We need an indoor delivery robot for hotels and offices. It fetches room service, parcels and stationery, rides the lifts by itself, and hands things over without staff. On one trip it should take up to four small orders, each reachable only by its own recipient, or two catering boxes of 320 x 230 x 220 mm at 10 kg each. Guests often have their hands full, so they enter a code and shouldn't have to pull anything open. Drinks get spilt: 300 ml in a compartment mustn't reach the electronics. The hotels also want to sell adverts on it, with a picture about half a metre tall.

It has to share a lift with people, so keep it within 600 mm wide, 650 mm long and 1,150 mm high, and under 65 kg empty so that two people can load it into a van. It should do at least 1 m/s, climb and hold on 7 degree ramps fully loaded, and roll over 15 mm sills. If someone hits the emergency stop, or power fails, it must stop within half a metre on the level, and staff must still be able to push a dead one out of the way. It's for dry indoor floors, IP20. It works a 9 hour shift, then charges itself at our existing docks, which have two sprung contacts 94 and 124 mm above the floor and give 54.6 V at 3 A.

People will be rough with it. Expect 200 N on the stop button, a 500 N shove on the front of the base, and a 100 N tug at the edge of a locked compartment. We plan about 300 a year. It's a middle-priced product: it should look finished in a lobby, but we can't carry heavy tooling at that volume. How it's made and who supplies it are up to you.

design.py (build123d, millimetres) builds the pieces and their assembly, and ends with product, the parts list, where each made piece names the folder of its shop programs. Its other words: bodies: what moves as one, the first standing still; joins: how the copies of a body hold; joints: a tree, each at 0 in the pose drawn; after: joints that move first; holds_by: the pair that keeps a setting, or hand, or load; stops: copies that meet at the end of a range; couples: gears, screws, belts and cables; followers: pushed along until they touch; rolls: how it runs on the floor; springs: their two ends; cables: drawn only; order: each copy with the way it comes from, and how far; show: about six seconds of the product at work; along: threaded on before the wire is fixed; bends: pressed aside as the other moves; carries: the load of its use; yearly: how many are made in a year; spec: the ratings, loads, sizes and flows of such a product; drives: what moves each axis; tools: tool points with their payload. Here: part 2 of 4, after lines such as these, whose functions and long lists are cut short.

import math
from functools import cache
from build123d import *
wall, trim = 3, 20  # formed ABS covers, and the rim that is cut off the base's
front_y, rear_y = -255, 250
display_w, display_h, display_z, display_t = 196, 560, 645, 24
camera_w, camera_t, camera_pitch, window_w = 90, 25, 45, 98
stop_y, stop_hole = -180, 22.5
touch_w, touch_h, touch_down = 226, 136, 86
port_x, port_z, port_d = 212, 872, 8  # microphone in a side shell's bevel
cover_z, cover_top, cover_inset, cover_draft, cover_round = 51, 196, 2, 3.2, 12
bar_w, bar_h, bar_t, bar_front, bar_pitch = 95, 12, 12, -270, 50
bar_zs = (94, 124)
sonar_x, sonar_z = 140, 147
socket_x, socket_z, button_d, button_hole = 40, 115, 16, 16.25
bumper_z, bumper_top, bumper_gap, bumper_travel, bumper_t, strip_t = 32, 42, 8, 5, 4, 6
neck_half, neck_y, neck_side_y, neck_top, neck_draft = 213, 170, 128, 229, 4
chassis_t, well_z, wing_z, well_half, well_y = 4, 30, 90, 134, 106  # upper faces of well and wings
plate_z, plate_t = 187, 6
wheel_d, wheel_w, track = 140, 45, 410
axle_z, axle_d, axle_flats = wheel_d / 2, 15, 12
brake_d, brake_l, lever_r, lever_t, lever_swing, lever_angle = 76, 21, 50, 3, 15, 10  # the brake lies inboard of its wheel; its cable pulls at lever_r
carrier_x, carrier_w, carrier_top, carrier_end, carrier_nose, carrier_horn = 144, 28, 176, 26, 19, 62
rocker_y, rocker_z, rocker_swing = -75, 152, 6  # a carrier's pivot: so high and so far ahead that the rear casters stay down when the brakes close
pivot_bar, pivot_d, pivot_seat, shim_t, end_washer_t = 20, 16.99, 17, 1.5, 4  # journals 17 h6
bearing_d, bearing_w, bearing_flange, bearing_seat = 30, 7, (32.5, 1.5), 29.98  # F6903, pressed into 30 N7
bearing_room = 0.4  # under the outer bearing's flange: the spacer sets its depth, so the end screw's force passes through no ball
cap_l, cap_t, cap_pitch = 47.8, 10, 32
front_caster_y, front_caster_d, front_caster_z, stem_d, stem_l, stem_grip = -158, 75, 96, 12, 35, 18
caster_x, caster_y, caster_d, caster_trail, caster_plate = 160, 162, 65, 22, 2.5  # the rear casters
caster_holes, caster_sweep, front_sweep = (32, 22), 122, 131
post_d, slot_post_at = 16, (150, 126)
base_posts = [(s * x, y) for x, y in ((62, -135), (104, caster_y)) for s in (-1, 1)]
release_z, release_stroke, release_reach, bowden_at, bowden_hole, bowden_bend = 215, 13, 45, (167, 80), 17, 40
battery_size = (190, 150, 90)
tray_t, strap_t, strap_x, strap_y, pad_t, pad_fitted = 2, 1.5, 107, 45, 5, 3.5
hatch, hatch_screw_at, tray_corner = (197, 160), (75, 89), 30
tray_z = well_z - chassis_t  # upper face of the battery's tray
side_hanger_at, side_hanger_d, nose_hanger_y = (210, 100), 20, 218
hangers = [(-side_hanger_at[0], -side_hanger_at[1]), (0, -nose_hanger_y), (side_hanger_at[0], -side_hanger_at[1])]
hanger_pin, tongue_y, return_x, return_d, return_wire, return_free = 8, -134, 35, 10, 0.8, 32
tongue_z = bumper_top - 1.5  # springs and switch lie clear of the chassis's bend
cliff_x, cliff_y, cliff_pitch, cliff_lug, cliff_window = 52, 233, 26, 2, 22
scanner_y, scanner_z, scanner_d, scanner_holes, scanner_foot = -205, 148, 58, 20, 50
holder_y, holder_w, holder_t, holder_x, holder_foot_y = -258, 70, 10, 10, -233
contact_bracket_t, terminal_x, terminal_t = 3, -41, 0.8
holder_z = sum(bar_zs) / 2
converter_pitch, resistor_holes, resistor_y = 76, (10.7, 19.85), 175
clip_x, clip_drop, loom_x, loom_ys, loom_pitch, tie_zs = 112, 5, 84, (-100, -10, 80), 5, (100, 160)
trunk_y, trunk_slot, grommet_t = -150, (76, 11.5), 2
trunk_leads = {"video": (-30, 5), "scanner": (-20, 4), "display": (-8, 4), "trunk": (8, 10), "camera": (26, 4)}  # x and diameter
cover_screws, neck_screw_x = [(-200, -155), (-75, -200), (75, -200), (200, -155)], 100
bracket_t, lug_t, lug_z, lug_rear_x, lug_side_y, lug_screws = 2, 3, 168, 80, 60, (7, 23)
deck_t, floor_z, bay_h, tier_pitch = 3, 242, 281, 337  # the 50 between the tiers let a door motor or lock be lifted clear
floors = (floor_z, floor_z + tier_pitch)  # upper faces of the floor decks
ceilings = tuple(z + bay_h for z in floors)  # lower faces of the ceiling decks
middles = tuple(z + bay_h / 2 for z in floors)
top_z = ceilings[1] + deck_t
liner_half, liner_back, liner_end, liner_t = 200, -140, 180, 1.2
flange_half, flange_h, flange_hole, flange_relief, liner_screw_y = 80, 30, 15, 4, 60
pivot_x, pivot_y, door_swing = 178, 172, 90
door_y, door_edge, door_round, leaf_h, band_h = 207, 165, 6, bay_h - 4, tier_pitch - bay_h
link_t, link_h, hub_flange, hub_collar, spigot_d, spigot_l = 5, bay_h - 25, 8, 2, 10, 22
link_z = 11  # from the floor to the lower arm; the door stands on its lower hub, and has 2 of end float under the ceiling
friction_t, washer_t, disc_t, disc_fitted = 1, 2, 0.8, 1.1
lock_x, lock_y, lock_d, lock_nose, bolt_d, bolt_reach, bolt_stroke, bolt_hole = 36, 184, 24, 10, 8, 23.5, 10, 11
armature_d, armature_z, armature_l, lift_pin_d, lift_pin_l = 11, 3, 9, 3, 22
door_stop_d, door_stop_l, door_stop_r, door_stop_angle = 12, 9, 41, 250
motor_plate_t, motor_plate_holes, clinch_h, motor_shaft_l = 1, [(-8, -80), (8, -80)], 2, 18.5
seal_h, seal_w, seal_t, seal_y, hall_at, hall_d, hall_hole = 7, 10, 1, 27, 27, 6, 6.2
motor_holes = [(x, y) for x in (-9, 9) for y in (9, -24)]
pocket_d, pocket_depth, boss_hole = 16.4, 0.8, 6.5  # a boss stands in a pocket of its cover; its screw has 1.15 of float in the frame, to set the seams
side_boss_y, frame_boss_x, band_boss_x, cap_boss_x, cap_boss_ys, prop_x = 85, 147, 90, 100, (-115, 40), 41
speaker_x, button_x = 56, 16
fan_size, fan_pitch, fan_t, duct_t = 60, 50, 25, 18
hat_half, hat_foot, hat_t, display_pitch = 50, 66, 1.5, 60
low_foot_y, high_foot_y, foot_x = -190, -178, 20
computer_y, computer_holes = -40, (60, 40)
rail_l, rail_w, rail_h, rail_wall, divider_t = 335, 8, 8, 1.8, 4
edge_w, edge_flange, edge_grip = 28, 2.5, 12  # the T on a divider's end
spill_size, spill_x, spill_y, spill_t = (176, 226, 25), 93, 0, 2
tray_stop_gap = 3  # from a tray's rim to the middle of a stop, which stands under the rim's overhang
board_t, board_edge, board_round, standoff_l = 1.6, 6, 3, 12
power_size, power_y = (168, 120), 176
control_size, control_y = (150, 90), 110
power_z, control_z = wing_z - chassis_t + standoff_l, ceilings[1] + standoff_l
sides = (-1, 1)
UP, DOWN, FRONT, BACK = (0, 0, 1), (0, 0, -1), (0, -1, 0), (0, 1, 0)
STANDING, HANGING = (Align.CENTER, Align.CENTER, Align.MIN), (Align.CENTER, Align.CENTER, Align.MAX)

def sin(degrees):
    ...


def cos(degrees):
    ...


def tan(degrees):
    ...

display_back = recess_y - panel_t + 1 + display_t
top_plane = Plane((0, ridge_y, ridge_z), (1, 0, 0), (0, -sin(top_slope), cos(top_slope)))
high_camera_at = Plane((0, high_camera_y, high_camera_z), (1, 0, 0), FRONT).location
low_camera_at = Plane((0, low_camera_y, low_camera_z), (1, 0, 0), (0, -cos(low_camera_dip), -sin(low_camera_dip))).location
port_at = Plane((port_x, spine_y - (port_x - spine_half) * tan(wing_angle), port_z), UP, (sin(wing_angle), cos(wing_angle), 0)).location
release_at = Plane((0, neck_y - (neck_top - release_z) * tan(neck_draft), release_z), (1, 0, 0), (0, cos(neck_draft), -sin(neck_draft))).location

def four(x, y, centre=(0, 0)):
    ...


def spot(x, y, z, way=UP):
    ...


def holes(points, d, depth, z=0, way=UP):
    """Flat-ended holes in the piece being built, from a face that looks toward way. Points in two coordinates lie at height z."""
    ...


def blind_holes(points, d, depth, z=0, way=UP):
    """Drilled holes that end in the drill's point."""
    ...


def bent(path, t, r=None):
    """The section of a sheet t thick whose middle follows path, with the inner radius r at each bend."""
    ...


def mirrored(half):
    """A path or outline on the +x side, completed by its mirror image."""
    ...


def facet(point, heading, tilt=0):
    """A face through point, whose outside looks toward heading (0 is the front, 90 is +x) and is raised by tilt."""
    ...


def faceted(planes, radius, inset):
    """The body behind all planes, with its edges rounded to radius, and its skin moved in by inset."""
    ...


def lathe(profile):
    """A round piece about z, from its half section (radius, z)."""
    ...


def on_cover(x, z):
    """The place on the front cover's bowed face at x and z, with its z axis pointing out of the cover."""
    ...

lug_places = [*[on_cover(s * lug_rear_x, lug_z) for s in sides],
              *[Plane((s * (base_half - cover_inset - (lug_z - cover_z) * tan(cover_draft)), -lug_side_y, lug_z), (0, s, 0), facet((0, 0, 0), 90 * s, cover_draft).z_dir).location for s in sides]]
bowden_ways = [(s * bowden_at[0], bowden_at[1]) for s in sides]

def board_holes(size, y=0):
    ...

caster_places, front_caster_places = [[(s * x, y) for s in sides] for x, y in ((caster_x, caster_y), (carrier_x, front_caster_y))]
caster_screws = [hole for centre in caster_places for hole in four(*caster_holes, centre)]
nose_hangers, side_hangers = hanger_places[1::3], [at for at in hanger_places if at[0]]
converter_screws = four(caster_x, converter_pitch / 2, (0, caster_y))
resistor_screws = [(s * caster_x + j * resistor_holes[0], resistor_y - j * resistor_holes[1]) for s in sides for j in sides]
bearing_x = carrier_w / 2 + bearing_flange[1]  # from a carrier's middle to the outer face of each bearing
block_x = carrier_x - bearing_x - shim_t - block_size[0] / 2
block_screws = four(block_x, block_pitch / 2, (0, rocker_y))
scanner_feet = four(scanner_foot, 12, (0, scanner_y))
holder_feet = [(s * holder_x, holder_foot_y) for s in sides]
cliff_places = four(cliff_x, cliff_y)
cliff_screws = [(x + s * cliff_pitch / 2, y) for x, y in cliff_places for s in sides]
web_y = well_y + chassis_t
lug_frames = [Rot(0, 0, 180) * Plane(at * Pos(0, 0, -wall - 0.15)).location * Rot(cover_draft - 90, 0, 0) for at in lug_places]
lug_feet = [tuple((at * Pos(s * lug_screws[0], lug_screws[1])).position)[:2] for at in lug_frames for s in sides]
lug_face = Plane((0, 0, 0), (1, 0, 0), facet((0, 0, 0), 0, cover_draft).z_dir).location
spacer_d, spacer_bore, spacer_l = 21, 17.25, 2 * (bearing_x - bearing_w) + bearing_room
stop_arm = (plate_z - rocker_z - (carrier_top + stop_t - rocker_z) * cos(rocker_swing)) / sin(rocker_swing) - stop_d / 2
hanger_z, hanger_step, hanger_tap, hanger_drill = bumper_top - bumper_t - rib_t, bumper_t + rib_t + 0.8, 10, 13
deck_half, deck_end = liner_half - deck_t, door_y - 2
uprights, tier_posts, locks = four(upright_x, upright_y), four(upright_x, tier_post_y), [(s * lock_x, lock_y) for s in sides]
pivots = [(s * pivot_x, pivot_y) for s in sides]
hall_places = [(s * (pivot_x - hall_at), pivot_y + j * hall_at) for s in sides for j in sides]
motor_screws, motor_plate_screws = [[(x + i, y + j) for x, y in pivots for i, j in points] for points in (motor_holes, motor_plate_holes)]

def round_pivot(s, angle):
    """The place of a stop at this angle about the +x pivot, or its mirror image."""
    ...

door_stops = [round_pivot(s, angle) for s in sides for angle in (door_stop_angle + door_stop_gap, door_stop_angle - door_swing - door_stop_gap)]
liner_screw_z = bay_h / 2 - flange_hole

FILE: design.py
@cache
def make_bay_liner():
    """Back and side walls of one bay, about the bay's middle height. It stands on the floor."""
    t, x = liner_t, liner_half
    section = bent(mirrored([(x - t / 2, liner_end), (x - t / 2, liner_back + t / 2)]), t, 1.5)
    with BuildPart() as liner:
        extrude(Plane.XY.offset(-bay_h / 2) * section, amount=bay_h - deck_t)
        with Locations((0, 0, -bay_h / 2)):
            Box(2 * x, 2 * flange_half + flange_relief, 2 * flange_relief, mode=Mode.SUBTRACT)  # clears the floor's bends
        for s in sides:
            holes([(s * x, y, z) for y, z in four(liner_screw_y, liner_screw_z)], 5.5, t, way=(s, 0, 0))
            holes([(s * x, j * side_boss_y, 0) for j in sides], boss_hole, t, way=(s, 0, 0))
        for i, d in ((hat_foot, 4.5), (frame_boss_x, boss_hole)):
            holes([(s * i, liner_back, 0) for s in sides], d, t, way=FRONT)
        holes([(x, y, z) for y, z in four(fan_pitch / 2, fan_pitch / 2)], 4.5, t, way=(1, 0, 0))
        with BuildSketch(Plane.YZ.offset(x)):  # fan grille
            for row, length in enumerate((26, 44, 52, 54, 52, 44, 26)):
                with Locations((0, 7 * (row - 3))):
                    SlotOverall(length - 8 * (row in (1, 5)), 4)
        extrude(amount=-t, mode=Mode.SUBTRACT)
    return liner.part


@cache
def make_fan_duct():
    """Leads a fan's air to the grille in the side shell, which presses it by 1."""
    with BuildPart() as duct:
        with BuildSketch():
            RectangleRounded(fan_size + 10, fan_size + 10, 6)
            Circle(fan_size / 2 - 2, mode=Mode.SUBTRACT)
        extrude(amount=duct_t)
    return duct.part


@cache
def spill_body(inset):
    x, y, h = spill_size
    walls = [facet((x / 2 * sin(heading), -y / 2 * cos(heading), h), heading, -8) for heading in (0, 90, 180, 270)]
    return faceted([*walls, facet((0, 0, 0), 0, -90), facet((0, 0, h + 30), 0, 90)], 7, inset)


@cache
def make_spill_tray():
    outer, inner = spill_body(0), spill_body(spill_t)
    with BuildPart() as tray:
        add(outer)
        add(inner, mode=Mode.SUBTRACT)
        split(bisect_by=Plane.XY.offset(spill_size[2]), keep=Keep.BOTTOM)
    return tray.part


@cache
def make_divider_rail():
    with BuildPart() as rail:
        with BuildSketch(Plane.XZ):
            Rectangle(rail_w, rail_h, align=(Align.CENTER, Align.MIN))
            with Locations((0, rail_wall)):
                Rectangle(rail_w - 2 * rail_wall, rail_h, align=(Align.CENTER, Align.MIN), mode=Mode.SUBTRACT)
        extrude(amount=rail_l / 2, both=True)
    return rail.part


divider_l, divider_h, divider_y = rail_l + 4, bay_h - 2 * rail_wall - 1, liner_back + 3.5 + rail_l / 2
edge_l = bay_h - 2 * rail_h - 2


@cache
def make_divider():
    with BuildPart() as divider:
        with BuildSketch():
            RectangleRounded(divider_l, divider_h, 5)
        extrude(amount=divider_t)
    return divider.part


def divider_edge_section():
    slot = divider_t / 2 + 0.05
    with BuildSketch() as section:
        Polygon(*mirrored([(slot, 0), (slot, -edge_grip), (rail_w / 2, -edge_grip), (rail_w / 2, 0), (edge_w / 2, 0), (edge_w / 2, edge_flange)]), align=None)
    return section.sketch


@cache
def make_divider_edge():
    """Bonded over a divider's end, it is the grip, and reaches behind both leaves: the divider comes out only while both are open."""
    section = divider_edge_section()
    with BuildPart() as edge:
        extrude(section, amount=edge_l / 2, both=True)
    return edge.part


@cache
def make_door_link():
    """A web that is bonded inside the leaf, and two goose-neck arms that reach round the side shell's edge to the pivot, which is the origin.
    The lock's bolt drops through the eye of whichever arm is uppermost."""
    t, web, near, far, (x, y) = link_t, rear_y - wall - pivot_y, -66, -140, (lock_x - pivot_x, lock_y - pivot_y)
    section = bent([(-60, link_h / 2 - t / 2), (web - t / 2, link_h / 2 - t / 2), (web - t / 2, t / 2 - link_h / 2), (-60, t / 2 - link_h / 2)], t, 1.5 * t)
    with BuildPart() as link:
        with BuildSketch() as arm:
            Polygon((12, -6), (-6, -50), (-40, -52), (-56, -42), (-56, 12), (-104, 36), (x + 12, y - 13), (x - 13, y - 13), (x - 13, y + 12), (far, 52), (far, web), (near, web), (near, 61), (-38, 24), (-38, -26), (-6, 6), align=None)
            fillet(arm.vertices().filter_by(lambda v: math.hypot(v.X, v.Y) > 20 and v.Y < web), 5)
            Circle(14)
        extrude(amount=link_h / 2, both=True)
        extrude(Plane.YZ * section, amount=200, both=True, mode=Mode.INTERSECT)
        holes([(0, 0)], spigot_d + 0.2, link_h, link_h / 2)
        holes([(x, y)], bolt_hole, link_h, link_h / 2)
        holes([(door_stop_r * cos(door_stop_angle), door_stop_r * sin(door_stop_angle))], 5.5, link_h, link_h / 2)
    return link.part


hub_d, collar_d, journal_d, journal_l, set_screw_z, hub_bore_l = 28, 14, 9.96, 7, 4, 18.5


@cache
def make_door_hub():
    """Its flange faces the link's arm at z = 0: threaded spigot below; collar and journal above. In the upper hub, the motor's shaft enters the bore."""
    collar, tip, r, s = hub_flange + hub_collar, hub_flange + hub_collar + journal_l, journal_d / 2, spigot_d / 2
    blank = lathe([(0, -spigot_l), (s - 1, -spigot_l), (s, 1 - spigot_l), (s, 0), (hub_d / 2, 0), (hub_d / 2, hub_flange), (collar_d / 2, hub_flange), (collar_d / 2, collar),
                   (r, collar), (r, tip - 0.5), (r - 0.5, tip), (0, tip)])
    with BuildPart() as hub:
        add(blank)
        holes([(0, 0)], 6, hub_bore_l, tip)
        blind_holes([(0, 0)], 5.8, hub_bore_l + 1.5, tip)
        holes([(-hub_d / 2, 0, set_screw_z)], 4, hub_d / 2, way=(-1, 0, 0))
    return hub.part


@cache
def make_door_stop():
    """Tapped through. One hangs under each link's lower arm, and meets one on the floor at each end of the swing."""
    with BuildPart() as stop:
        Cylinder(door_stop_d / 2, door_stop_l, align=STANDING)
        chamfer(stop.edges().filter_by(GeomType.CIRCLE), 0.5)
        Hole(2.5)
    return stop.part


@cache
def make_motor_plate():
    """The door motor's torque arm: it stands on its two clinch nuts, and is thin, so that the motor follows the hub. Its screws are reached from the bay."""
    with BuildPart() as plate:
        with BuildSketch():
            with Locations((0, 15)):
                RectangleRounded(32, 104, 3, align=(Align.CENTER, Align.MAX))
        extrude(amount=motor_plate_t)
        holes([(0, 0)], 12, motor_plate_t, motor_plate_t)
        holes(motor_holes, 3.4, motor_plate_t, motor_plate_t)
        holes(motor_plate_holes, 5.4, motor_plate_t, motor_plate_t)  # clinch nuts
    return plate.part


seal_l = leaf_h - 20


def seal_section():
    """A self-adhesive foot, and a lip that leans into the bay."""
    w, t = seal_w / 2, seal_t
    with BuildSketch() as section:
        Polygon((-w, 0), (w, 0), (w, 1.9 * t), (1.6 - w, seal_h), (1.1 - w, seal_h - 0.85 * t), (w - 1.5, 1.6 * t), (w - 1.5, t), (-w, t), align=None)
    return section.sketch


@cache
def make_door_seal():
    """One leaf of each pair carries it; the other bends its lip by 0.5, with under 1 N."""
    section = seal_section()
    with BuildPart() as seal:
        extrude(Plane.YZ * section, amount=seal_l / 2, both=True)
    return seal.part


@cache
def make_display_bracket():
    """Its feet lie on z = 0, against the liner."""
    t, top = hat_t, liner_back - display_back
    section = bent(mirrored([(hat_foot + 10, t / 2), (hat_half, t / 2), (hat_half, top - t / 2)]), t)
    with BuildPart() as bracket:
        extrude(Plane.XZ * section, amount=20, both=True)
        holes([(s * hat_foot, 0) for s in sides], 5.4, t, t)  # clinch nuts
        holes([(s * display_pitch / 2, 0) for s in sides], 4.5, t, top)
    return bracket.part


def camera_screws(at):
    return [at * spot(s * camera_pitch / 2, 0, -camera_t - bracket_t, DOWN) for s in sides]


def camera_bracket(at, z, foot_y):
    """A foot on the deck at height z, and a leg whose upper end lies behind the camera; it has a knee if the camera looks down."""
    t = bracket_t
    knee, top = [(at * Pos(0, y, -camera_t - t / 2)).position for y in (-22, 12)]
    section = bent([(foot_y + 9, z + t / 2), (knee.Y, z + t / 2), *[(knee.Y, knee.Z)] * (knee.Y - top.Y > 1), (top.Y, top.Z)], t)
    with BuildPart() as bracket:
        extrude(Plane.YZ * section, amount=32, both=True)
        holes([(s * foot_x, foot_y) for s in sides], 4.5, t, z + t)
        holes(camera_screws(at), 3.4, t)
    return bracket.part


@cache
def make_low_camera_bracket():
    return camera_bracket(low_camera_at, floor_z, low_foot_y)


@cache
def make_high_camera_bracket():
    return camera_bracket(high_camera_at, top_z, high_foot_y)


# ---------------------------------------------------------------- bought units
axle_end, brake_end = carrier_x - carrier_w / 2 - 2 - track / 2, -wheel_w / 2 - 1.5
lever_z = brake_end - brake_l / 2


def sector(inner, outer, angle):
    """A piece of a ring, about the x axis of the sketch."""
    with BuildSketch() as piece:
        Circle(outer)
        Circle(inner, mode=Mode.SUBTRACT)
        Polygon((0, 0), *[(2 * outer, s * 2 * outer * tan(angle / 2)) for s in sides], align=None, mode=Mode.INTERSECT)
    return piece.sketch


@cache
def make_hub_stator():
    """Shaft, winding and, inboard, the spring-applied brake, with the slot of its release lever and a seat for the cable's sheath on each side."""
    shoulder, w, r = carrier_x + carrier_w / 2 - track / 2, wheel_w / 2, brake_d / 2
    core = lathe([(0, shoulder), (12, shoulder), (12, brake_end - brake_l), (r, brake_end - brake_l), (r, brake_end), (8.5, brake_end), (8.5, -11), (52, -11), (52, 11), (8.5, 11), (8.5, w - 6), (0, w - 6)])
    ear, slot = sector(r - 5, lever_r + 8, 70), sector(14, lever_r + 9, lever_angle + lever_swing)
    with BuildPart() as stator:
        with BuildSketch(Plane.XY.offset(axle_end)):
            Circle(axle_d / 2)
            Rectangle(axle_flats, axle_d, mode=Mode.INTERSECT)
        extrude(amount=shoulder - axle_end)
        add(core)
        extrude(Plane.XY.offset(lever_z) * ear, amount=5, both=True)
        extrude(Plane.XY.offset(lever_z) * slot, amount=lever_t / 2 + 0.05, both=True, mode=Mode.SUBTRACT)
        holes([(lever_r, lever_r, lever_z)], 5.2, 2 * lever_r, way=BACK)
        holes([(0, 0)], 7.5, -axle_end, axle_end, DOWN)  # way of the lead
    return stator.part


@cache
def make_brake_lever():
    """Turns about the wheel's axis; its cam, which lifts the brake's armature, is left out"""
    arm = sector(14.05, lever_r + 14, lever_angle)
    with BuildPart() as lever:
        extrude(arm, amount=lever_t / 2, both=True)
    return lever.part


@cache
def make_release_guide():
    """An M16 x 1 barrel with its flange on z = 0; the cables' yoke, the detent and the break contact are inside."""
    return lathe([(0, -40), (7, -40), (7, -12), (8, -12), (8, 0), (10, 0), (10, 2), (6.5, 2), (6.5, 20), (4.05, 20), (4.05, -8), (5.55, -8), (5.55, -14 - release_stroke), (0, -14 - release_stroke)])


@cache
def make_release_knob():
    end, top = -14 - release_stroke, release_reach
    return lathe([(0, end), (5.5, end), (5.5, end + 6), (4, end + 6), (4, top), (12, top + 2), (12, top + 8), (9, top + 11), (0, top + 11)])


@cache
def make_hub_rotor():
    w = wheel_w / 2
    return lathe([(8.55, -w), (22, -w), (26, 3 - w), (59, 3 - w), (59, w - 3), (26, w - 3), (22, w), (0, w), (0, w - 5.5),
                  (8.55, w - 5.5), (8.55, 11.1), (17, 11.1), (17, 15), (53, 15), (53, -15), (17, -15), (17, -11.1), (8.55, -11.1)])


@cache
def make_tyre():
    with BuildPart() as tyre:
        Cylinder(wheel_d / 2, wheel_w)
        fillet(tyre.edges().filter_by(GeomType.CIRCLE), 6)
        Hole(59)
        with Locations([(0, 0, s * 7) for s in sides]):
            Torus(wheel_d / 2, 1.5, mode=Mode.SUBTRACT)
    return tyre.part


caster_z = wing_z - chassis_t


def caster_swivel(top):
    return lathe([(0, top), (22, top), (22, -7.5), (5, -7.5), (5, -26), (6.5, -26), (6.5, -29), (0, -29)])


@cache
def make_caster_plate():
    swivel = caster_swivel(-caster_plate)
    with BuildPart() as plate:
        with BuildSketch():
            RectangleRounded(2 * caster_holes[0] + 16, 2 * caster_holes[1] + 16, 7)
        extrude(amount=-caster_plate)
        add(swivel)
        holes(four(*caster_holes), 5.5, caster_plate)
    return plate.part


@cache
def make_caster_stem():
    swivel = caster_swivel(-4)
    with BuildPart() as stem:
        with BuildSketch():
            RegularPolygon(12, 6, major_radius=False, rotation=30)
        extrude(amount=-4)
        add(swivel)
        Cylinder(stem_d / 2, stem_l, align=STANDING)
    return stem.part


def caster_fork(drop):
    with BuildPart() as fork:
        with BuildSketch(Plane.YZ) as side:
            Polygon((-16, -10), (-16, -34), (caster_trail - 6, -drop - 14), (caster_trail + 18, -drop - 8), (caster_trail + 18, -32), (18, -10), align=None)
            fillet(side.vertices().filter_by(lambda v: v.Y < -11), 8)
        extrude(amount=8, both=True)
        with Locations((0, 0, -7.5)):
            Cylinder(22, 7, align=HANGING)
        holes([(0, 0)], 10.1, 20, -7.5)
        holes([(0, 0)], 13.2, 4, -25.9)
        holes([(8, caster_trail, -drop)], 8.1, 16, way=(1, 0, 0))
    return fork.part


def caster_wheels(d):
    r = d / 2
    half = [(4, 8.3), (r - 3, 8.3), (r, 11.3), (r, 23), (r - 3, 26), (r - 8, 26), (r - 10, 23), (8, 23), (7, 26), (0, 26)]
    return lathe([*[(x, -z) for x, z in half[::-1]], *half])


def flanged_bush(bore, outer, flange, length):
    """Polymer plain bearing, ISO 3547 sizes: its flange stands on z = 0, 1 thick.."""
    return lathe([(bore / 2, 1), (flange / 2, 1), (flange / 2, 0), (outer / 2 + 0.02, 0), (outer / 2 + 0.02, 1.3 - length), (outer / 2 - 0.3, 1 - length), (bore / 2, 1 - length)])


@cache
def make_bearing_inner():
    """Flanged ball bearing F6903, its flange's face on z = 0.; balls and seals are drawn solid with the rings"""
    r, w = pivot_seat / 2, bearing_w
    return lathe([(r, 0), (10.7, 0), (10.7, -0.4), (11.7, -0.4), (11.7, 0.4 - w), (10.7, 0.4 - w), (10.7, -w), (r, -w)])


@cache
def make_bearing_outer():
    r, w, (flange_d, flange_t) = bearing_d / 2, bearing_w, bearing_flange
    return lathe([(11.73, -0.4), (13.3, -0.4), (13.3, 0), (flange_d / 2, 0), (flange_d / 2, -flange_t), (r, -flange_t), (r, -w), (13.3, -w), (13.3, 0.4 - w), (11.73, 0.4 - w)])


def block(x, y, z, radius, tapped=(), d=4, depth=8):
    """The case of a bought unit, standing on z = 0, with tapped holes in its underside."""
    with BuildPart() as case:
        with BuildSketch():
            RectangleRounded(x, y, radius)
        extrude(amount=z)
        if tapped:
            holes(tapped, d, depth, way=DOWN)
    return case.part


def flanged_unit(size, pitch, foot_t, hole, fins):
    """A finned case with a fixing lug at each end."""
    with BuildPart() as unit:
        Box(*size, align=STANDING)
        with BuildSketch():
            SlotCenterToCenter(pitch, 12, rotation=90)
        extrude(amount=foot_t)
        holes([(0, s * pitch / 2) for s in sides], hole, foot_t, foot_t)
        with Locations((0, 0, size[2])), GridLocations(5, 1, fins, 1):
            Box(2.5, size[1], 4, align=HANGING, mode=Mode.SUBTRACT)
    return unit.part


@cache
def make_battery():
    case = block(*battery_size, 6)
    with BuildPart() as battery:
        add(case)
        fillet(battery.edges().group_by(Axis.Z)[-1], 3)
    return battery.part


@cache
def make_brake_resistor():
    """The usual 50 W case: two feet on a diagonal, 39.7 x 21.4, and a terminal at each end.."""
    feet = [(j * resistor_holes[0], j * resistor_holes[1]) for j in sides]
    with BuildPart() as resistor:
        Box(14.2, 49, 14.8, align=STANDING)
        with Locations(feet):
            Box(7.4, 9.3, 2.5, align=STANDING)
        holes(feet, 3.2, 2.5, 2.5)
        with Locations(spot(0, 0, 7.4, BACK)):
            Cylinder(1, 72)
    return resistor.part


@cache
def make_ring_terminal():
    with BuildPart() as terminal:
        with BuildSketch():
            Circle(4)
            Rectangle(6, 3, align=(Align.MIN, Align.CENTER))
            Circle(2.15, mode=Mode.SUBTRACT)
        extrude(amount=terminal_t)
        with Locations(spot(5, 0, 2.2, (1, 0, 0))):
            Cylinder(2, 7, align=STANDING)
    return terminal.part


def cable_clip(width, height, drop):
    """Hangs from z = 0."""
    with BuildPart() as clip:
        with BuildSketch(Plane.XZ):
            Rectangle(width + 10, 1.5, align=(Align.CENTER, Align.MAX))
            Rectangle(width / 2, drop, align=(Align.CENTER, Align.MAX))
            for grow, mode in ((2.4, Mode.ADD), (0, Mode.SUBTRACT)):
                with Locations((0, -drop)):
                    SlotOverall(width + grow, height + grow, mode=mode) if width > height else Circle((width + grow) / 2, mode=mode)
        extrude(amount=6, both=True)
    return clip.part


tie_r = side_hanger_d / 2 + 1  # from a side hanger's axis to the lead that is tied to it


@cache
def make_cable_tie():
    with BuildPart() as tie:
        with BuildSketch():
            for grow, mode in ((1, Mode.ADD), (0, Mode.SUBTRACT)):
                Circle(side_hanger_d / 2 + grow, mode=mode)
                with Locations((tie_r - 1, 0)):
                    SlotCenterToCenter(2, 2 + 2 * grow, mode=mode)
            with Locations((0, tie_r + 1)):
                Rectangle(5, 4)
        extrude(amount=1.8, both=True)
    return tie.part


@cache
def make_scanner():
    case, head = block(60, 56, plate_z - scanner_z - 2, 8, four(scanner_holes, scanner_holes - 2), 3, 6), neck_top - 2 - scanner_z
    with BuildPart() as scanner:
        add(case)
        with Locations((0, 0, 20)):
            Cylinder(scanner_d / 2 - 2, 20, align=STANDING)
        with Locations((0, 0, 40)):
            Cone(scanner_d / 2, scanner_d / 2 - 2, head - 40, align=STANDING)
        fillet(scanner.edges().sort_by(Axis.Z)[-1], 3)
    return scanner.part


@cache
def make_depth_camera():
    """Looks along +z, with its glass at z = 0."""
    with BuildPart() as camera:
        with BuildSketch():
            SlotOverall(camera_w, 25)
        extrude(amount=-camera_t)
        holes([(x, 0) for x in (-32, -12, 18, 33)], 8, 0.5)
        holes([(s * camera_pitch / 2, 0) for s in sides], 3, 6, -camera_t, DOWN)
    return camera.part


display_screws = [(s * display_pitch / 2, z - display_z) for z in middles for s in sides]


@cache
def make_display():
    case = block(display_w, display_h, display_t, 2.5, display_screws)
    with BuildPart() as display:
        add(case)
        holes([(0, display_h / 2 - 16)], 12, 1, display_t)  # lens of the face camera
    return display.part


@cache
def make_touch_screen():
    with BuildPart() as screen:
        with BuildSketch():
            RectangleRounded(touch_w + 14, touch_h + 14, 10)
        extrude(amount=2)
        with BuildSketch():
            RectangleRounded(touch_w, touch_h, 4)
        extrude(amount=-14)
    return screen.part


@cache
def make_computer():
    case = block(150, 110, 52, 5, four(*computer_holes))
    with BuildPart() as computer:
        add(case)
        with Locations((0, 0, 52)), GridLocations(8, 1, 17, 1):
            Box(5, 110, 12, align=HANGING, mode=Mode.SUBTRACT)
    return computer.part


@cache
def make_door_motor():
    with BuildPart() as motor:
        with BuildSketch():
            with Locations((0, -8)):
                RectangleRounded(32, 46, 3)
        extrude(amount=22)
        with Locations(spot(0, -31, 13, FRONT)):
            Cylinder(12.2, 31, align=STANDING)
            Cylinder(10, 42, align=STANDING)  # Hall encoder
        holes([(0, 0)], 6.05, 16, way=DOWN)
        holes(motor_holes, 3, 6.5, way=DOWN)
    return motor.part


@cache
def make_door_motor_shaft():
    with BuildPart() as shaft:
        with Locations((0, 0, 16)):
            Cylinder(2.99, 16 + motor_shaft_l, align=HANGING)
        with Locations((-3.5, 0, -3)):
            Box(2, 6, motor_shaft_l, align=HANGING, mode=Mode.SUBTRACT)
    return shaft.part


lift_pin_z = armature_z + armature_l / 2


@cache
def make_door_lock():
    """A tubular solenoid on z = 0."""
    r, nose, bore, wide, room = lock_d / 2, button_d / 2, bolt_d / 2 + 0.05, armature_d / 2 + 0.1, armature_z + armature_l + bolt_stroke
    case = lathe([(bore, -lock_nose), (nose - 0.5, -lock_nose), (nose, 0.5 - lock_nose), (nose, 0), (r, 0), (r, 31), (r - 1, 32), (0, 32), (0, room), (wide, room),
                  (wide, armature_z), (bore, armature_z)])
    with BuildPart() as lock:
        add(case)
        with BuildSketch(Plane.XZ):
            with Locations((0, lift_pin_z + bolt_stroke / 2)):
                SlotCenterToCenter(bolt_stroke, lift_pin_d + 0.4, rotation=90)
        extrude(amount=-r, mode=Mode.SUBTRACT)
    return lock.part


@cache
def make_lock_bolt():
    """A finger lifts it by its pin, once the band is off."""
    r, wide, top = bolt_d / 2, armature_d / 2, armature_z + armature_l
    plunger = lathe([(0, -bolt_reach), (r - 1, -bolt_reach), (r, 1 - bolt_reach), (r, armature_z), (wide, armature_z), (wide, top), (0, top)])
    with BuildPart() as bolt:
        add(plunger)
        with Locations(spot(0, 0, lift_pin_z, BACK)):
            Cylinder(lift_pin_d / 2, lift_pin_l, align=STANDING)
    return bolt.part


@cache
def make_cliff_sensor():
    """Looks along +z, with its back on z = 0.."""
    with BuildPart() as sensor:
        with BuildSketch():
            RectangleRounded(cliff_pitch + 8, 12, 3)
        extrude(amount=cliff_lug)
        Box(18, 12, 9, align=STANDING)
        holes([(s * cliff_pitch / 2, 0) for s in sides], 3.4, cliff_lug, cliff_lug)
        holes([(s * 3, 0) for s in sides], 4, 0.5, 9)
    return sensor.part


@cache
def make_microphone():
    """Its nose fills the port, nearly flush; its collar is bonded inside the shell."""
    r = port_d / 2 - 0.1
    return lathe([(0, -wall - 5), (r + 2, -wall - 5), (r + 2, -wall), (r, -wall), (r, -0.3), (1.5, -0.3), (1.5, -1.3), (0, -1.3)])


@cache
def make_fan():
    with BuildPart() as fan:
        with BuildSketch():
            RectangleRounded(fan_size, fan_size, 4)
            Circle(28.5, mode=Mode.SUBTRACT)
            Circle(12)
            with PolarLocations(20, 7):
                Rectangle(19, 2, rotation=20)
        extrude(amount=fan_t)
        holes(four(fan_pitch / 2, fan_pitch / 2), 3.4, fan_t, fan_t)
    return fan.part


@cache
def make_stop_button():
    with BuildPart() as button:
        with BuildSketch(Plane.XZ) as half:
            Polygon((0, -42), (10, -42), (10, -16), (11, -16), (11, 0), (15, 0), (15, 8), (11, 10), (11, 22), (18, 24), (18, 34), (0, 38), align=None)
            fillet(half.vertices().sort_by_distance((18, 34))[0], 5)
        revolve(axis=Axis.Z)
    return button.part


def panel_unit(head, length):
    """A button or socket with an M16 x 1 barrel, its head on z = 0.."""
    return lathe([(0, -length), (6.5, -length), (6.5, -12), (8, -12), (8, 0), (9.5, 0), (9, 2), (6.5, 2), (6.5, head), (0, head)])


@cache
def make_bumper_switch():
    with BuildPart() as switch:
        with BuildSketch():
            RegularPolygon(5.5, 6, major_radius=False)
        extrude(amount=4)
        with Locations((0, 0, -4)):
            Cylinder(4, 32)
        holes([(0, 0)], 4.1, 14, 12)
    return switch.part


@cache
def make_hall_switch():
    with BuildPart() as switch:
        with BuildSketch():
            RegularPolygon(4, 6, major_radius=False)
        extrude(amount=2)
        Cylinder(hall_d / 2, 10, align=HANGING)
    return switch.part


@cache
def make_ultrasonic_sensor():
    r = button_d / 2
    return lathe([(0, -18), (r - 1, -18), (r - 1, -12), (r, -12), (r, 0), (r + 1.2, 0), (r + 0.7, 1), (r - 1.5, 1), (r - 1.5, 0.5), (0, 0.5)])


# ---------------------------------------------------------------- standard parts
def screw(kind, d, length, collar=0):
    r, tip = d / 2, [(0, -length), (0.38 * d, -length), (d / 2, 0.12 * d - length)]
    if kind == "countersunk":
        head = 1.12 * d
        return lathe([*tip, (r, r - head), (head, 0), (0.35 * d, 0), (0.35 * d, -0.4 * d), (0, -0.4 * d)])
    head, h = {"button": {3: (2.85, 1.65), 4: (3.8, 2.2), 5: (4.75, 2.75), 6: (5.25, 3.3), 8: (7, 4.4)}, "cap": {4: (3.5, 4), 6: (5, 6)}, "tapping": {4.2: (4, 3.5)}}[kind][d]
    crown = [(head, 0.9 * h), (0.9 * head, h)] if kind == "cap" else [(head, 0.15 * h), (0.85 * head, 0.55 * h), (0.5 * head, h)]
    tip = [(0, -length), (0.4, -length), (r, 0.8 * d - length)] if kind == "tapping" else tip
    with BuildPart() as piece:
        add(lathe([*tip, (r, 0), (head, 0), *crown, (0, h)]))
        if collar:
            Cylinder(collar / 2, 0.9, align=STANDING)
        with BuildSketch(Plane.XY.offset(h)):
            RegularPolygon(0.33 * d, 6, major_radius=False)
        extrude(amount=-0.6 * h, mode=Mode.SUBTRACT)
    return piece.part


def nut(across, d, height):
    with BuildPart() as piece:
        with BuildSketch():
            RegularPolygon(across / 2, 6, major_radius=False)
            Circle(d / 2, mode=Mode.SUBTRACT)
        extrude(amount=height)
    return piece.part


def lock_nut(across, d, metal, height):
    hexagon, collar = nut(across, d, metal), lathe([(d / 2, metal), (0.47 * across, metal), (0.4 * across, height), (d / 2, height)])
    with BuildPart() as piece:
        add(hexagon)
        add(collar)
    return piece.part


# ---------------------------------------------------------------- where each copy stands
def both_ends(places):
    """The places at the front, then the same turned to the rear."""
    return [turn * at for turn in (Location(), Rot(0, 0, 180)) for at in places]


def at_height(points, z, way=UP):
    return [spot(x, y, z, way) for x, y in points]


def each_door(places):
    """Places about the middle height of the +x leaf, for all four doors: lower -x, lower +x, upper -x, upper +x. The other side is the same turned over."""
    return [Pos(0, 0, z) * Rot(0, 90 - 90 * s, 0) * at for z in middles for s in sides for at in places]


def each_pivot(places):
    """Places about the +x pivot at a bay's floor, for all four doors."""
    return [Pos(s * pivot_x, pivot_y, z) * Rot(0, 0, 90 - 90 * s) * at for z in floors for s in sides for at in places]


pivot_faces = [spot(s * (carrier_x + j * x), rocker_y, rocker_z, (s * j, 0, 0)) for s in sides for j, x in zip(sides, (bearing_x, bearing_x + bearing_room))]  # of the bearings: inner, then outer
tie_places = [turn * Pos(*hangers[0], z) * Rot(0, 0, 225) for turn in (Location(), Rot(0, 0, 180)) for z in tie_zs]
edge_clips, duct_ys = [(-150, -145), (150, 108)], {"door": 45, "fan": -45}

wheel_places = [Plane((s * track / 2, 0, axle_z), UP, (s, 0, 0)).location for s in sides]
liner_screws = [spot(s * liner_half, j * liner_screw_y, z + i * liner_screw_z, (s, 0, 0)) for z in middles for i in sides for s in sides for j in sides]
motor_plate_zs = [z + deck_t + clinch_h for z in ceilings]
lock_places = [at for z in ceilings for at in at_height(locks, z + deck_t)]
fan_places = [Plane((liner_half, 0, z), BACK, (1, 0, 0)).location for z in middles]
band_zs = [z + band_h / 2 for z in ceilings]
band_feet = [spot(s * band_boss_x, deck_end, z, BACK) for z in band_zs for s in sides]
turned = Rot(0, 0, 180)
top_arm, bottom_hub = Pos(0, 0, link_z + link_h), Pos(0, 0, link_z) * Rot(180, 0, 0)
top_hub = top_arm * Pos(0, 0, friction_t)
under_top, over_bottom = [arm * spot(0, 0, -link_t, DOWN) for arm in (top_arm, bottom_hub)]  # inner faces of a link's arms
door_pins = [round_pivot(s, door_stop_angle) for s in sides]
link_drop = link_z + link_h / 2 - bay_h / 2
sonars = both_ends([on_cover(s * sonar_x, sonar_z) for s in sides])
rear_sockets = [turned * on_cover(s * socket_x, socket_z) for s in sides]
band_buttons = [spot(s * button_x, rear_y, band_zs[1], BACK) for s in sides]
hat_places = [Plane((0, liner_back, z), (1, 0, 0), FRONT).location for z in middles]
antenna_places = [top_plane.location * Pos(x, y, -wall - 1) for x, y in ((-45, -190), (45, -190), (0, -130))]
terminals = [Plane((terminal_x, bar_front + bar_t, z), (-1, 0, 0), BACK).location for z in bar_zs]
inward = Rot(180, 0, 0)

places = {
    "Base post": at_height(base_posts, wing_z),
    "Slot post": at_height(four(*slot_post_at), plate_z + plate_t),
    "Pivot block": [Pos(s * block_x, rocker_y, rocker_z) for s in sides],
    "Pivot shim": pivot_faces[::2], "Pivot washer": pivot_faces[1::2],
    "Bearing inner ring": pivot_faces, "Bearing outer ring": pivot_faces,
    "Pivot spacer": [at * Pos(0, 0, -bearing_w - spacer_l) for at in pivot_faces[1::2]],
    "Wheel carrier": [Pos(s * carrier_x, 0, axle_z) for s in sides],
    "Axle cap": [spot(s * carrier_x, 0, axle_z - axle_flats / 2) * inward for s in sides],
    "Rubber stop": [Pos(s * carrier_x, rocker_y + j * stop_arm, carrier_top) for s in sides for j in sides],
    "Hub motor stator": wheel_places, "Hub motor rotor": wheel_places, "Tyre": wheel_places,
    "Brake lever": [at * Pos(0, 0, lever_z) * Rot(0, 0, s * lever_swing / 2) for s, at in zip(sides, wheel_places)],
    "Caster stem": at_height(front_caster_places, front_caster_z), "Front caster fork": at_height(front_caster_places, front_caster_z),
    "Front caster wheels": [spot(x, y + caster_trail, front_caster_d / 2, (1, 0, 0)) for x, y in front_caster_places],
    "Stem nut": at_height(front_caster_places, front_caster_z + stem_grip),
    "Caster plate": at_height(caster_places, caster_z), "Caster fork": at_height(caster_places, caster_z),
    "Caster wheels": [spot(x, y + caster_trail, caster_d / 2, (1, 0, 0)) for x, y in caster_places],
    "Battery strap": [Pos(0, s * strap_y, tray_z) for s in sides],
    "Strap stud": at_height(four(strap_x, strap_y), tray_z - tray_t),
    "Strap nut": at_height(four(strap_x, strap_y), tray_z + strap_t),
    "Caster nut": [at * Rot(0, 0, 30) for at in at_height(caster_screws, wing_z)],
    "Cable clip": {"base": [*[Pos(s * clip_x, 45, plate_z) for s in sides], *[Pos(x, y, plate_z) * Rot(0, 0, 90) for x, y in edge_clips]],
                   "liner": [Plane((s * liner_half, y, middles[1] + j * 90), BACK, (-s, 0, 0)).location
                             for s, y in ((-1, duct_ys["door"]), (1, duct_ys["door"]), (1, duct_ys["fan"])) for j in sides]},
    "Loom clip": [Pos(s * loom_x, y, plate_z) for s in sides for y in loom_ys],
    "Trunk clip": {"base": [Pos(trunk_leads["trunk"][0], 70, plate_z)],
                   "liner": [Plane((trunk_leads["trunk"][0], liner_back, z + 70), (1, 0, 0), BACK).location for z in middles]},
    "Cable tie": tie_places,
    "Cable bush": [Pos(x, y, plate_z) * inward for x, y in bowden_ways],
    "Ring terminal": terminals,
    "Brake resistor": [Pos(s * caster_x, resistor_y, plate_z) * inward for s in sides],
    "Bumper": both_ends([Location()]), "Bumper frame": both_ends([Pos(0, 0, hanger_z)]),
    "Bumper strip": both_ends([Pos(0, 0, bumper_top)]), "Contact edge": both_ends([Pos(0, 0, bumper_top)]),
    "Cliff sensor": [Pos(x, y, caster_z) * inward for x, y in cliff_places],
    "Cover bracket": lug_frames,
    "Bumper hanger": at_height(nose_hangers, hanger_z), "Side hanger": at_height(side_hangers, hanger_z),
    "Hanger washer": {"nose": at_height(nose_hangers, hanger_z, DOWN), "side": at_height(side_hangers, hanger_z, DOWN)},
    "Bumper spring": both_ends([spot(s * return_x, -web_y, tongue_z, FRONT) for s in sides]),
    "Bumper switch": both_ends([spot(0, -web_y, tongue_z, FRONT)]),
    "Switch nut": both_ends([Plane((0, -well_y, tongue_z), (1, 0, 0), BACK).location]),
    "Switch plunger": both_ends([spot(0, tongue_y, tongue_z, BACK)]),
    "Charging bar": [Plane((0, bar_front + bar_t, z), (1, 0, 0), FRONT).location for z in bar_zs],
    "Ultrasonic sensor": sonars,
    "Upright": [at for z in floors for at in at_height(uprights, z)],
    "Tier post": at_height(tier_posts, ceilings[0] + deck_t),
    "Bay liner": [Pos(0, 0, z) for z in middles],
    "Bay fan": fan_places, "Fan duct": [at * Pos(0, 0, fan_t) for at in fan_places],
    "Spill tray": [Pos(s * spill_x, spill_y, z) for z in floors for s in sides],
    "Tray stop": [spot(s * (spill_x + i * (spill_size[0] / 2 + tray_stop_gap)), spill_y + j * (spill_size[1] / 2 + tray_stop_gap), z, DOWN)
                  for z in floors for s in sides for i, j in ((0, -1), (1, 0), (0, 1))],
    "Divider rail": {"floor": [Pos(0, liner_back + 3 + rail_l / 2, z) for z in floors],
                     "ceiling": [Pos(0, liner_back + 3 + rail_l / 2, z) * Rot(0, 180, 0) for z in ceilings]},
    "Divider": [Plane((-divider_t / 2, divider_y, z + rail_wall + divider_h / 2), BACK, (1, 0, 0)).location for z in floors],
    "Divider edge": [Pos(0, divider_y + divider_l / 2, z) for z in middles],
    "Door leaf": each_door([Location()]),
    "Door link": [Pos(0, 0, link_drop) * at for at in each_door([Pos(pivot_x, pivot_y)])],
    "Door seal": each_door([Plane((2 + seal_y * tan(3), door_y + seal_y, 0), UP, facet((0, 0, 0), -93).z_dir).location])[::2],
    "Door hub": {"top": each_pivot([top_hub]), "bottom": each_pivot([bottom_hub])},
    # Slip clutch: the nut is set until the disc spring presses with 500 N, and the link slips on the upper hub at 1.9 N m, under the 2.5 that the gearbox bears. The lower nut is drawn tight.
    "Friction washer": each_pivot([top_arm]),
    "Hub washer": {"top": each_pivot([under_top]), "bottom": each_pivot([over_bottom])},
    "Disc spring": each_pivot([under_top * Pos(0, 0, washer_t)]),
    "Hub nut": {"top": each_pivot([under_top * Pos(0, 0, washer_t + disc_fitted)]), "bottom": each_pivot([over_bottom * Pos(0, 0, washer_t)])},
    "Door stop": {"floor": [at for z in floors for at in at_height(door_stops, z)], "link": [at for z in floors for at in at_height(door_pins, z + link_z, DOWN)]},
    "Motor plate": [Pos(x, y, z) for z in motor_plate_zs for x, y in pivots],
    # A shut door is held by its bolt: 100 N at the leaf's edge is 124 N there.
    "Door lock": lock_places, "Lock bolt": lock_places,
    "Hall nut": [at for z in ceilings for at in at_height(hall_places, z, DOWN)],
    "Door bush": {"floor": each_pivot([Location()]), "ceiling": each_pivot([Pos(0, 0, bay_h) * inward])},
    "Door motor": [Pos(x, y, z + motor_plate_t) for z in motor_plate_zs for x, y in pivots],
    "Door motor shaft": each_pivot([Pos(0, 0, bay_h + deck_t + clinch_h + motor_plate_t)]),
    "Door magnet": [Pos(s * (pivot_x - hall_at), pivot_y - hall_at, z + link_z + link_h) for z in floors for s in sides],
    "Hall switch": [Pos(x, y, z + deck_t) for z in ceilings for x, y in hall_places],
    "Side shell": [turned, Location()], "Microphone": [turned * port_at, port_at],
    "Short boss": [spot(s * liner_half, j * side_boss_y, z, (s, 0, 0)) for s in sides for j in sides for z in middles],
    "Band boss": band_feet, "Band screw": [at * Pos(0, 0, rear_y - deck_end) for at in band_feet],
    "Frame boss": [Plane((s * frame_boss_x, liner_back, z), (-s, 0, 0), FRONT).location for z in middles for s in sides],
    "Front cap boss": [Pos(s * cap_boss_x, cap_boss_ys[0], top_z) for s in sides],
    "Rear cap boss": [Pos(s * cap_boss_x, cap_boss_ys[1], top_z) for s in sides],
    "Button prop": [Pos(s * prop_x, stop_y, top_z) * Rot(0, 0, 90) for s in sides],
    "Display bracket": hat_places,
    "Depth camera": [low_camera_at, high_camera_at],
    "Push button": band_buttons,
    "Speaker": [Plane((s * speaker_x, rear_y - wall, band_zs[1]), (1, 0, 0), FRONT).location for s in sides],
    "Antenna": antenna_places,
    "Panel nut": {"front": [at * Pos(0, 0, -wall - 0.1) * inward for at in sonars[:2]], "rear": [at * Pos(0, 0, -wall - 0.1) * inward for at in sonars[2:] + rear_sockets],
                  "band": [at * Pos(0, 0, -wall) * inward for at in band_buttons], "lock": [at * Pos(0, 0, -deck_t) * inward for at in lock_places],
                  "release": [release_at * Pos(0, 0, -wall) * inward]},
    "Trunk grommet": [Pos(0, 0, floor_z - deck_t - grommet_t), Pos(0, 0, top_z), Pos(0, 0, plate_z - grommet_t)],
    "Standoff": {"power": at_height(board_holes(power_size, power_y), caster_z), "control": at_height(board_holes(control_size, control_y), ceilings[1])},
    "Clinch nut": {"low camera": at_height([(s * foot_x, low_foot_y) for s in sides], floor_z - deck_t, DOWN),
                   "high camera": at_height([(s * foot_x, high_foot_y) for s in sides], ceilings[1], DOWN),
                   "display": [at * Pos(s * hat_foot, 0, hat_t) for at in hat_places for s in sides],
                   "motor": [at for z in motor_plate_zs for at in at_height(motor_plate_screws, z, DOWN)],
                   "liner": [at * Pos(0, 0, deck_t) for at in liner_screws],
                   "cover": [at * lug_face * Pos(0, 0, -lug_t) * inward for at in lug_frames],
                   "band": [at * Pos(0, 0, -deck_t) * inward for at in band_feet]},
    "Screw M3x8": at_height(resistor_screws, plate_z - 2.5, DOWN),
    "Screw M3x6": {"power board": at_height(board_holes(power_size, power_y), power_z + board_t),
                   "control board": at_height(board_holes(control_size, control_y), control_z + board_t),
                   "scanner": at_height(four(scanner_holes, scanner_holes - 2, (0, scanner_y)), scanner_z - bracket_t, DOWN),
                   "camera": camera_screws(low_camera_at) + camera_screws(high_camera_at),
                   "motor": [at for z in motor_plate_zs for at in at_height(motor_screws, z, DOWN)],
                   "cliff": at_height(cliff_screws, caster_z - cliff_lug, DOWN)},
    "Screw M4x6": {"hatch": at_height(four(*hatch_screw_at), tray_z - tray_t, DOWN), "terminal": [at * Pos(0, 0, terminal_t) for at in terminals],
                   "motor plate": [at for z in ceilings for at in at_height(motor_plate_screws, z, DOWN)]},
    "Screw M4x8": {"nose hanger": at_height(nose_hangers, hanger_z - 1, DOWN), "side hanger": at_height(side_hangers, hanger_z - 1, DOWN),
                   "liner": [at * Pos(0, 0, -liner_t) * inward for at in liner_screws],
                   "cover bracket": at_height(lug_feet, plate_z - lug_t, DOWN),
                   "converter": at_height(converter_screws, wing_z + 3),
                   "scanner": at_height(scanner_feet, wing_z + bracket_t),
                   "contact foot": at_height(holder_feet, wing_z + contact_bracket_t),
                   "neck": at_height([(s * neck_screw_x, 0) for s in sides], plate_z + plate_t + wall),
                   "display": [spot(s * display_pitch / 2, display_back + hat_t, z, BACK) for z in middles for s in sides],
                   "display foot": [spot(s * hat_foot, liner_back + liner_t, z, BACK) for z in middles for s in sides],
                   "camera foot": [spot(s * foot_x, y, z + bracket_t) for y, z in ((low_foot_y, floor_z), (high_foot_y, top_z)) for s in sides],
                   "computer": at_height(four(*computer_holes, (0, computer_y)), ceilings[1], DOWN)},
    "Screw M4x10": {"front": at_height(cover_screws, cover_top), "rear": [turned * at for at in lug_places]},
    "Screw M4x12": [spot(s * holder_x, holder_y + holder_t + contact_bracket_t, holder_z, BACK) for s in sides],
    "Screw M4x16": [spot(x, holder_y + holder_t, z, BACK) for x, z in four(bar_pitch / 2, bar_zs[1] - holder_z, (0, holder_z))],
    "Screw M5x16": {"caster": at_height(caster_screws, caster_z - caster_plate, DOWN),
                    "floor": [at for z in floors for at in at_height(uprights, z - deck_t, DOWN)], "ceiling": [at for z in ceilings for at in at_height(uprights, z + deck_t)]},
    "Screw M5x10": {"floor stop": [at for z in floors for at in at_height(door_stops, z - deck_t, DOWN)],
                    "link stop": [at for z in floors for at in at_height(door_pins, z + link_z + link_t)]},
    "Screw M6x16": {"base post": at_height(base_posts, caster_z, DOWN), "tier foot": at_height(tier_posts, ceilings[0], DOWN), "tier head": at_height(tier_posts, floors[1]),
                    "body": at_height(four(*slot_post_at), floor_z),
                    "hanger": at_height(nose_hangers, wing_z)},
    "Screw M8x20": [at * Pos(0, 0, end_washer_t) for at in pivot_faces[1::2]],
    "Cap screw M4x6": both_ends([spot(s * return_x, -web_y, tongue_z, FRONT) for s in sides]),
    "Cap screw M6x25": at_height([(s * carrier_x, j * cap_pitch / 2) for s in sides for j in sides], axle_z - axle_flats / 2 - cap_t, DOWN),
    "Countersunk screw M6x20": {**{use: at_height(points, plate_z + plate_t) for use, points in (("post", base_posts), ("hanger", side_hangers), ("block", block_screws))},
                                "slot post": at_height(four(*slot_post_at), plate_z, DOWN)},
    "Set screw": each_pivot([top_hub * spot(-12.5, 0, set_screw_z, (-1, 0, 0))]),
    "Tapping screw": {"side": [spot(s * (liner_half - liner_t), j * side_boss_y, z, (-s, 0, 0)) for s in sides for j in sides for z in middles],
                      "frame": [spot(s * frame_boss_x, liner_back + liner_t, z, BACK) for z in middles for s in sides],
                      "cap": at_height([(s * cap_boss_x, y) for y in cap_boss_ys for s in sides], ceilings[1], DOWN),
                      "fan": [spot(liner_half - liner_t, y, z, (-1, 0, 0)) for middle in middles for y, z in four(fan_pitch / 2, fan_pitch / 2, (0, middle))]},
}


def listed(piece):
    """Each copy of a piece as (use, name, place), in the order of the assembly."""
    uses = places[piece] if isinstance(places[piece], dict) else {None: places[piece]}
    flat = [(use, at) for use, spots in uses.items() for at in spots]
    return [(use, f"{piece}-{k + 1}", at) for k, (use, at) in enumerate(flat)]


def placed(piece, shape):
    return [at * shape for _, _, at in listed(piece)]


def copies(piece, use=None, k=0, of=1):
    """Names of a piece's copies for one use: all of them, or share k of so many equal shares."""
    names = [name for its_use, name, _ in listed(piece) if use in (None, its_use)]
    return names[k * len(names) // of:(k + 1) * len(names) // of]


# ---------------------------------------------------------------- order of assembly
def put(names, way=UP, travel=60):
    return {"put": [names] if isinstance(names, str) else names, "from": [round(v, 4) for v in way], "travel": travel}


def axial(piece, use=None, k=0, of=1, travel=25, way=1):
    """Steps that bring copies in along their own axes."""
    steps, wanted = {}, copies(piece, use, k, of)
    for _, name, at in listed(piece):
        if name in wanted:
            steps.setdefault(tuple(round(way * v, 4) + 0 for v in Plane(at).z_dir), []).append(name)
    return [put(names, axis, travel) for axis, names in steps.items()]


def through_door(piece, use=None, k=0, of=1):
    """Steps for screws inside a bay: each comes in between the door links, then along its own axis."""
    steps, wanted = [], copies(piece, use, k, of)
    for _, name, at in listed(piece):
        if name in wanted:
            out = Plane(at).z_dir * 30
            free = at.position + out
            z = min(middles, key=lambda middle: abs(middle - free.Z))
            moves = [out, Vector(-free.X, -free.Y, z - free.Z), Vector(0, 2 * rear_y, 0)]
            steps.append({"put": [name], "path": [[round(v, 2) for v in move] for move in moves]})
    return steps


def aside(name, first, steps, way=UP, travel=100):
    """A group that is built on the bench, then fitted."""
    return [{"group": name, "steps": [{"put": [first]}, *steps]}, put(f"@{name}", way, travel)]


ends, wheel_sides = ("front", "rear"), ("right", "left")  # -x is the robot's right
door_names = [f"{tier} {side} door" for tier in ("lower", "upper") for side in wheel_sides]
bolt_names = [name.replace("door", "bolt") for name in door_names]
caster_names = [f"{end} {side} caster" for end in ends for side in wheel_sides]


def bumper_steps(k):
    way = (0, sides[k], 0)
    return [put([f"Bumper switch-{k + 1}", f"Switch plunger-{k + 1}"], way, 30), *axial("Switch nut", None, k, 2), *axial("Cap screw M4x6", None, k, 2), *axial("Bumper spring", None, k, 2),
            *aside(f"{ends[k]} bumper set", f"Bumper-{k + 1}", [put(f"Bumper frame-{k + 1}", DOWN), put(f"Bumper strip-{k + 1}"), put(f"Contact edge-{k + 1}"), put(f"Bumper hanger-{k + 1}"),
                                                               *axial("Hanger washer", "nose", k, 2), *axial("Screw M4x8", "nose hanger", k, 2)], way, 280),
            *axial("Screw M6x16", "hanger", k, 2)]


def wheel_steps(k):
    """A carrier is built on the bench with its bearings, wheel and caster, and slid on to the shaft."""
    out, back = (sides[k], 0, 0), (-sides[k], 0, 0)
    unit = lambda n, *pieces: [f"{piece}-{n}" for piece in pieces]
    bearing = lambda n: unit(n, "Bearing inner ring", "Bearing outer ring")
    return [put(f"Pivot shim-{k + 1}", out),
            *aside(f"{wheel_sides[k]} wheel set", f"Wheel carrier-{k + 1}", [
                put(bearing(2 * k + 1), back, 20), put(f"Pivot spacer-{k + 1}", out, 40), put(bearing(2 * k + 2), out, 20), put(copies("Rubber stop", None, k, 2)),
                put(unit(k + 1, "Caster stem", "Front caster fork", "Front caster wheels"), DOWN), *axial("Stem nut", None, k, 2),
                put(unit(k + 1, "Hub motor stator", "Hub motor rotor", "Tyre", "Brake lever"), DOWN), put(f"Axle cap-{k + 1}", DOWN), *axial("Cap screw M6x25", None, k, 2, 30)], out),
            *axial("Pivot washer", None, k, 2), *axial("Screw M8x20", None, k, 2)]


def door_steps(k):
    stack = [("Friction washer", None), ("Door hub", "top"), ("Hub washer", "top"), ("Disc spring", None), ("Hub nut", "top"),
             ("Door hub", "bottom"), ("Hub washer", "bottom"), ("Hub nut", "bottom"), ("Door stop", "link"), ("Screw M5x10", "link stop"), ("Door magnet", None)]
    return aside(f"{door_names[k]} set", f"Door link-{k + 1}", [step for piece in stack for step in axial(*piece, k, 4, 30)], UP, 40)


def motor_steps(k):
    return aside(f"{door_names[k]} motor", f"Motor plate-{k + 1}", [
        *axial("Clinch nut", "motor", k, 4), put([f"Door motor-{k + 1}", f"Door motor shaft-{k + 1}"]), *axial("Screw M3x6", "motor", k, 4)], UP, 30)


def floor_steps(k):
    return [*axial("Clinch nut", "liner", 2 * k, 4), *axial("Door stop", "floor", k, 2), *axial("Screw M5x10", "floor stop", k, 2),
            *axial("Upright", None, k, 2), *axial("Screw M5x16", "floor", k, 2)]


def tier_steps(k):
    ceiling = ("Middle ceiling-1", "Top deck-1")[k]
    on_top = ([*axial("Tier post"), *axial("Screw M6x16", "tier foot")],
              [*axial("Standoff", "control", way=-1), *axial("Clinch nut", "high camera"), put("Trunk grommet-2"), put("Computer-1"), *axial("Screw M4x8", "computer")])[k]
    lock_steps = [*[put([f"Door lock-{n}", f"Lock bolt-{n}"], UP, 40) for n in (2 * k + 1, 2 * k + 2)], *axial("Panel nut", "lock", k, 2, 30)]
    band_parts = [*axial("Push button"), *axial("Panel nut", "band", travel=35), *axial("Speaker")]
    return [*axial("Door bush", "floor", k, 2), put(f"Divider rail-{k + 1}"), put(copies("Tray stop", None, k, 2)),
            *aside(f"liner {k + 1}", f"Bay liner-{k + 1}", [*axial("Bay fan", None, k, 2), *axial("Tapping screw", "fan", k, 2), *axial("Fan duct", None, k, 2),
                                                           *axial("Trunk clip", "liner", k, 2, way=-1), *axial("Cable clip", "liner", way=-1) * k], UP, 300),
            *axial("Screw M4x8", "liner", 2 * k, 4), put(copies("Spill tray", None, k, 2)), *door_steps(2 * k), *door_steps(2 * k + 1),
            *aside(f"ceiling {k + 1}", ceiling, [
                *axial("Clinch nut", "liner", 2 * k + 1, 4), *axial("Door bush", "ceiling", k, 2), *axial("Hall switch", None, k, 2), *axial("Hall nut", None, k, 2), *lock_steps,
                *axial("Clinch nut", "band", k, 2), *axial("Divider rail", "ceiling", k, 2), *on_top], UP, 100),
            *axial("Screw M5x16", "ceiling", k, 2), *through_door("Screw M4x8", "liner", 2 * k + 1, 4),
            *motor_steps(2 * k), *motor_steps(2 * k + 1), *through_door("Screw M4x6", "motor plate", k, 2),
            *[{"put": [name], "path": [[-s * 105, 0, 0], [0, rear_y, 0]]} for s, name in zip(sides, copies("Set screw", None, k, 2))],
            *aside(f"band {k + 1}", ("Middle band-1", "Top band-1")[k], [put(copies("Band boss", None, k, 2), FRONT), *band_parts * k], BACK),
            *axial("Band screw", None, k, 2, 60)]


def camera_steps(k):
    return [*aside(f"camera {k + 1}", ("Low camera bracket-1", "High camera bracket-1")[k], [*axial("Depth camera", None, k, 2), *axial("Screw M3x6", "camera", k, 2)]),
            *axial("Screw M4x8", "camera foot", k, 2)]
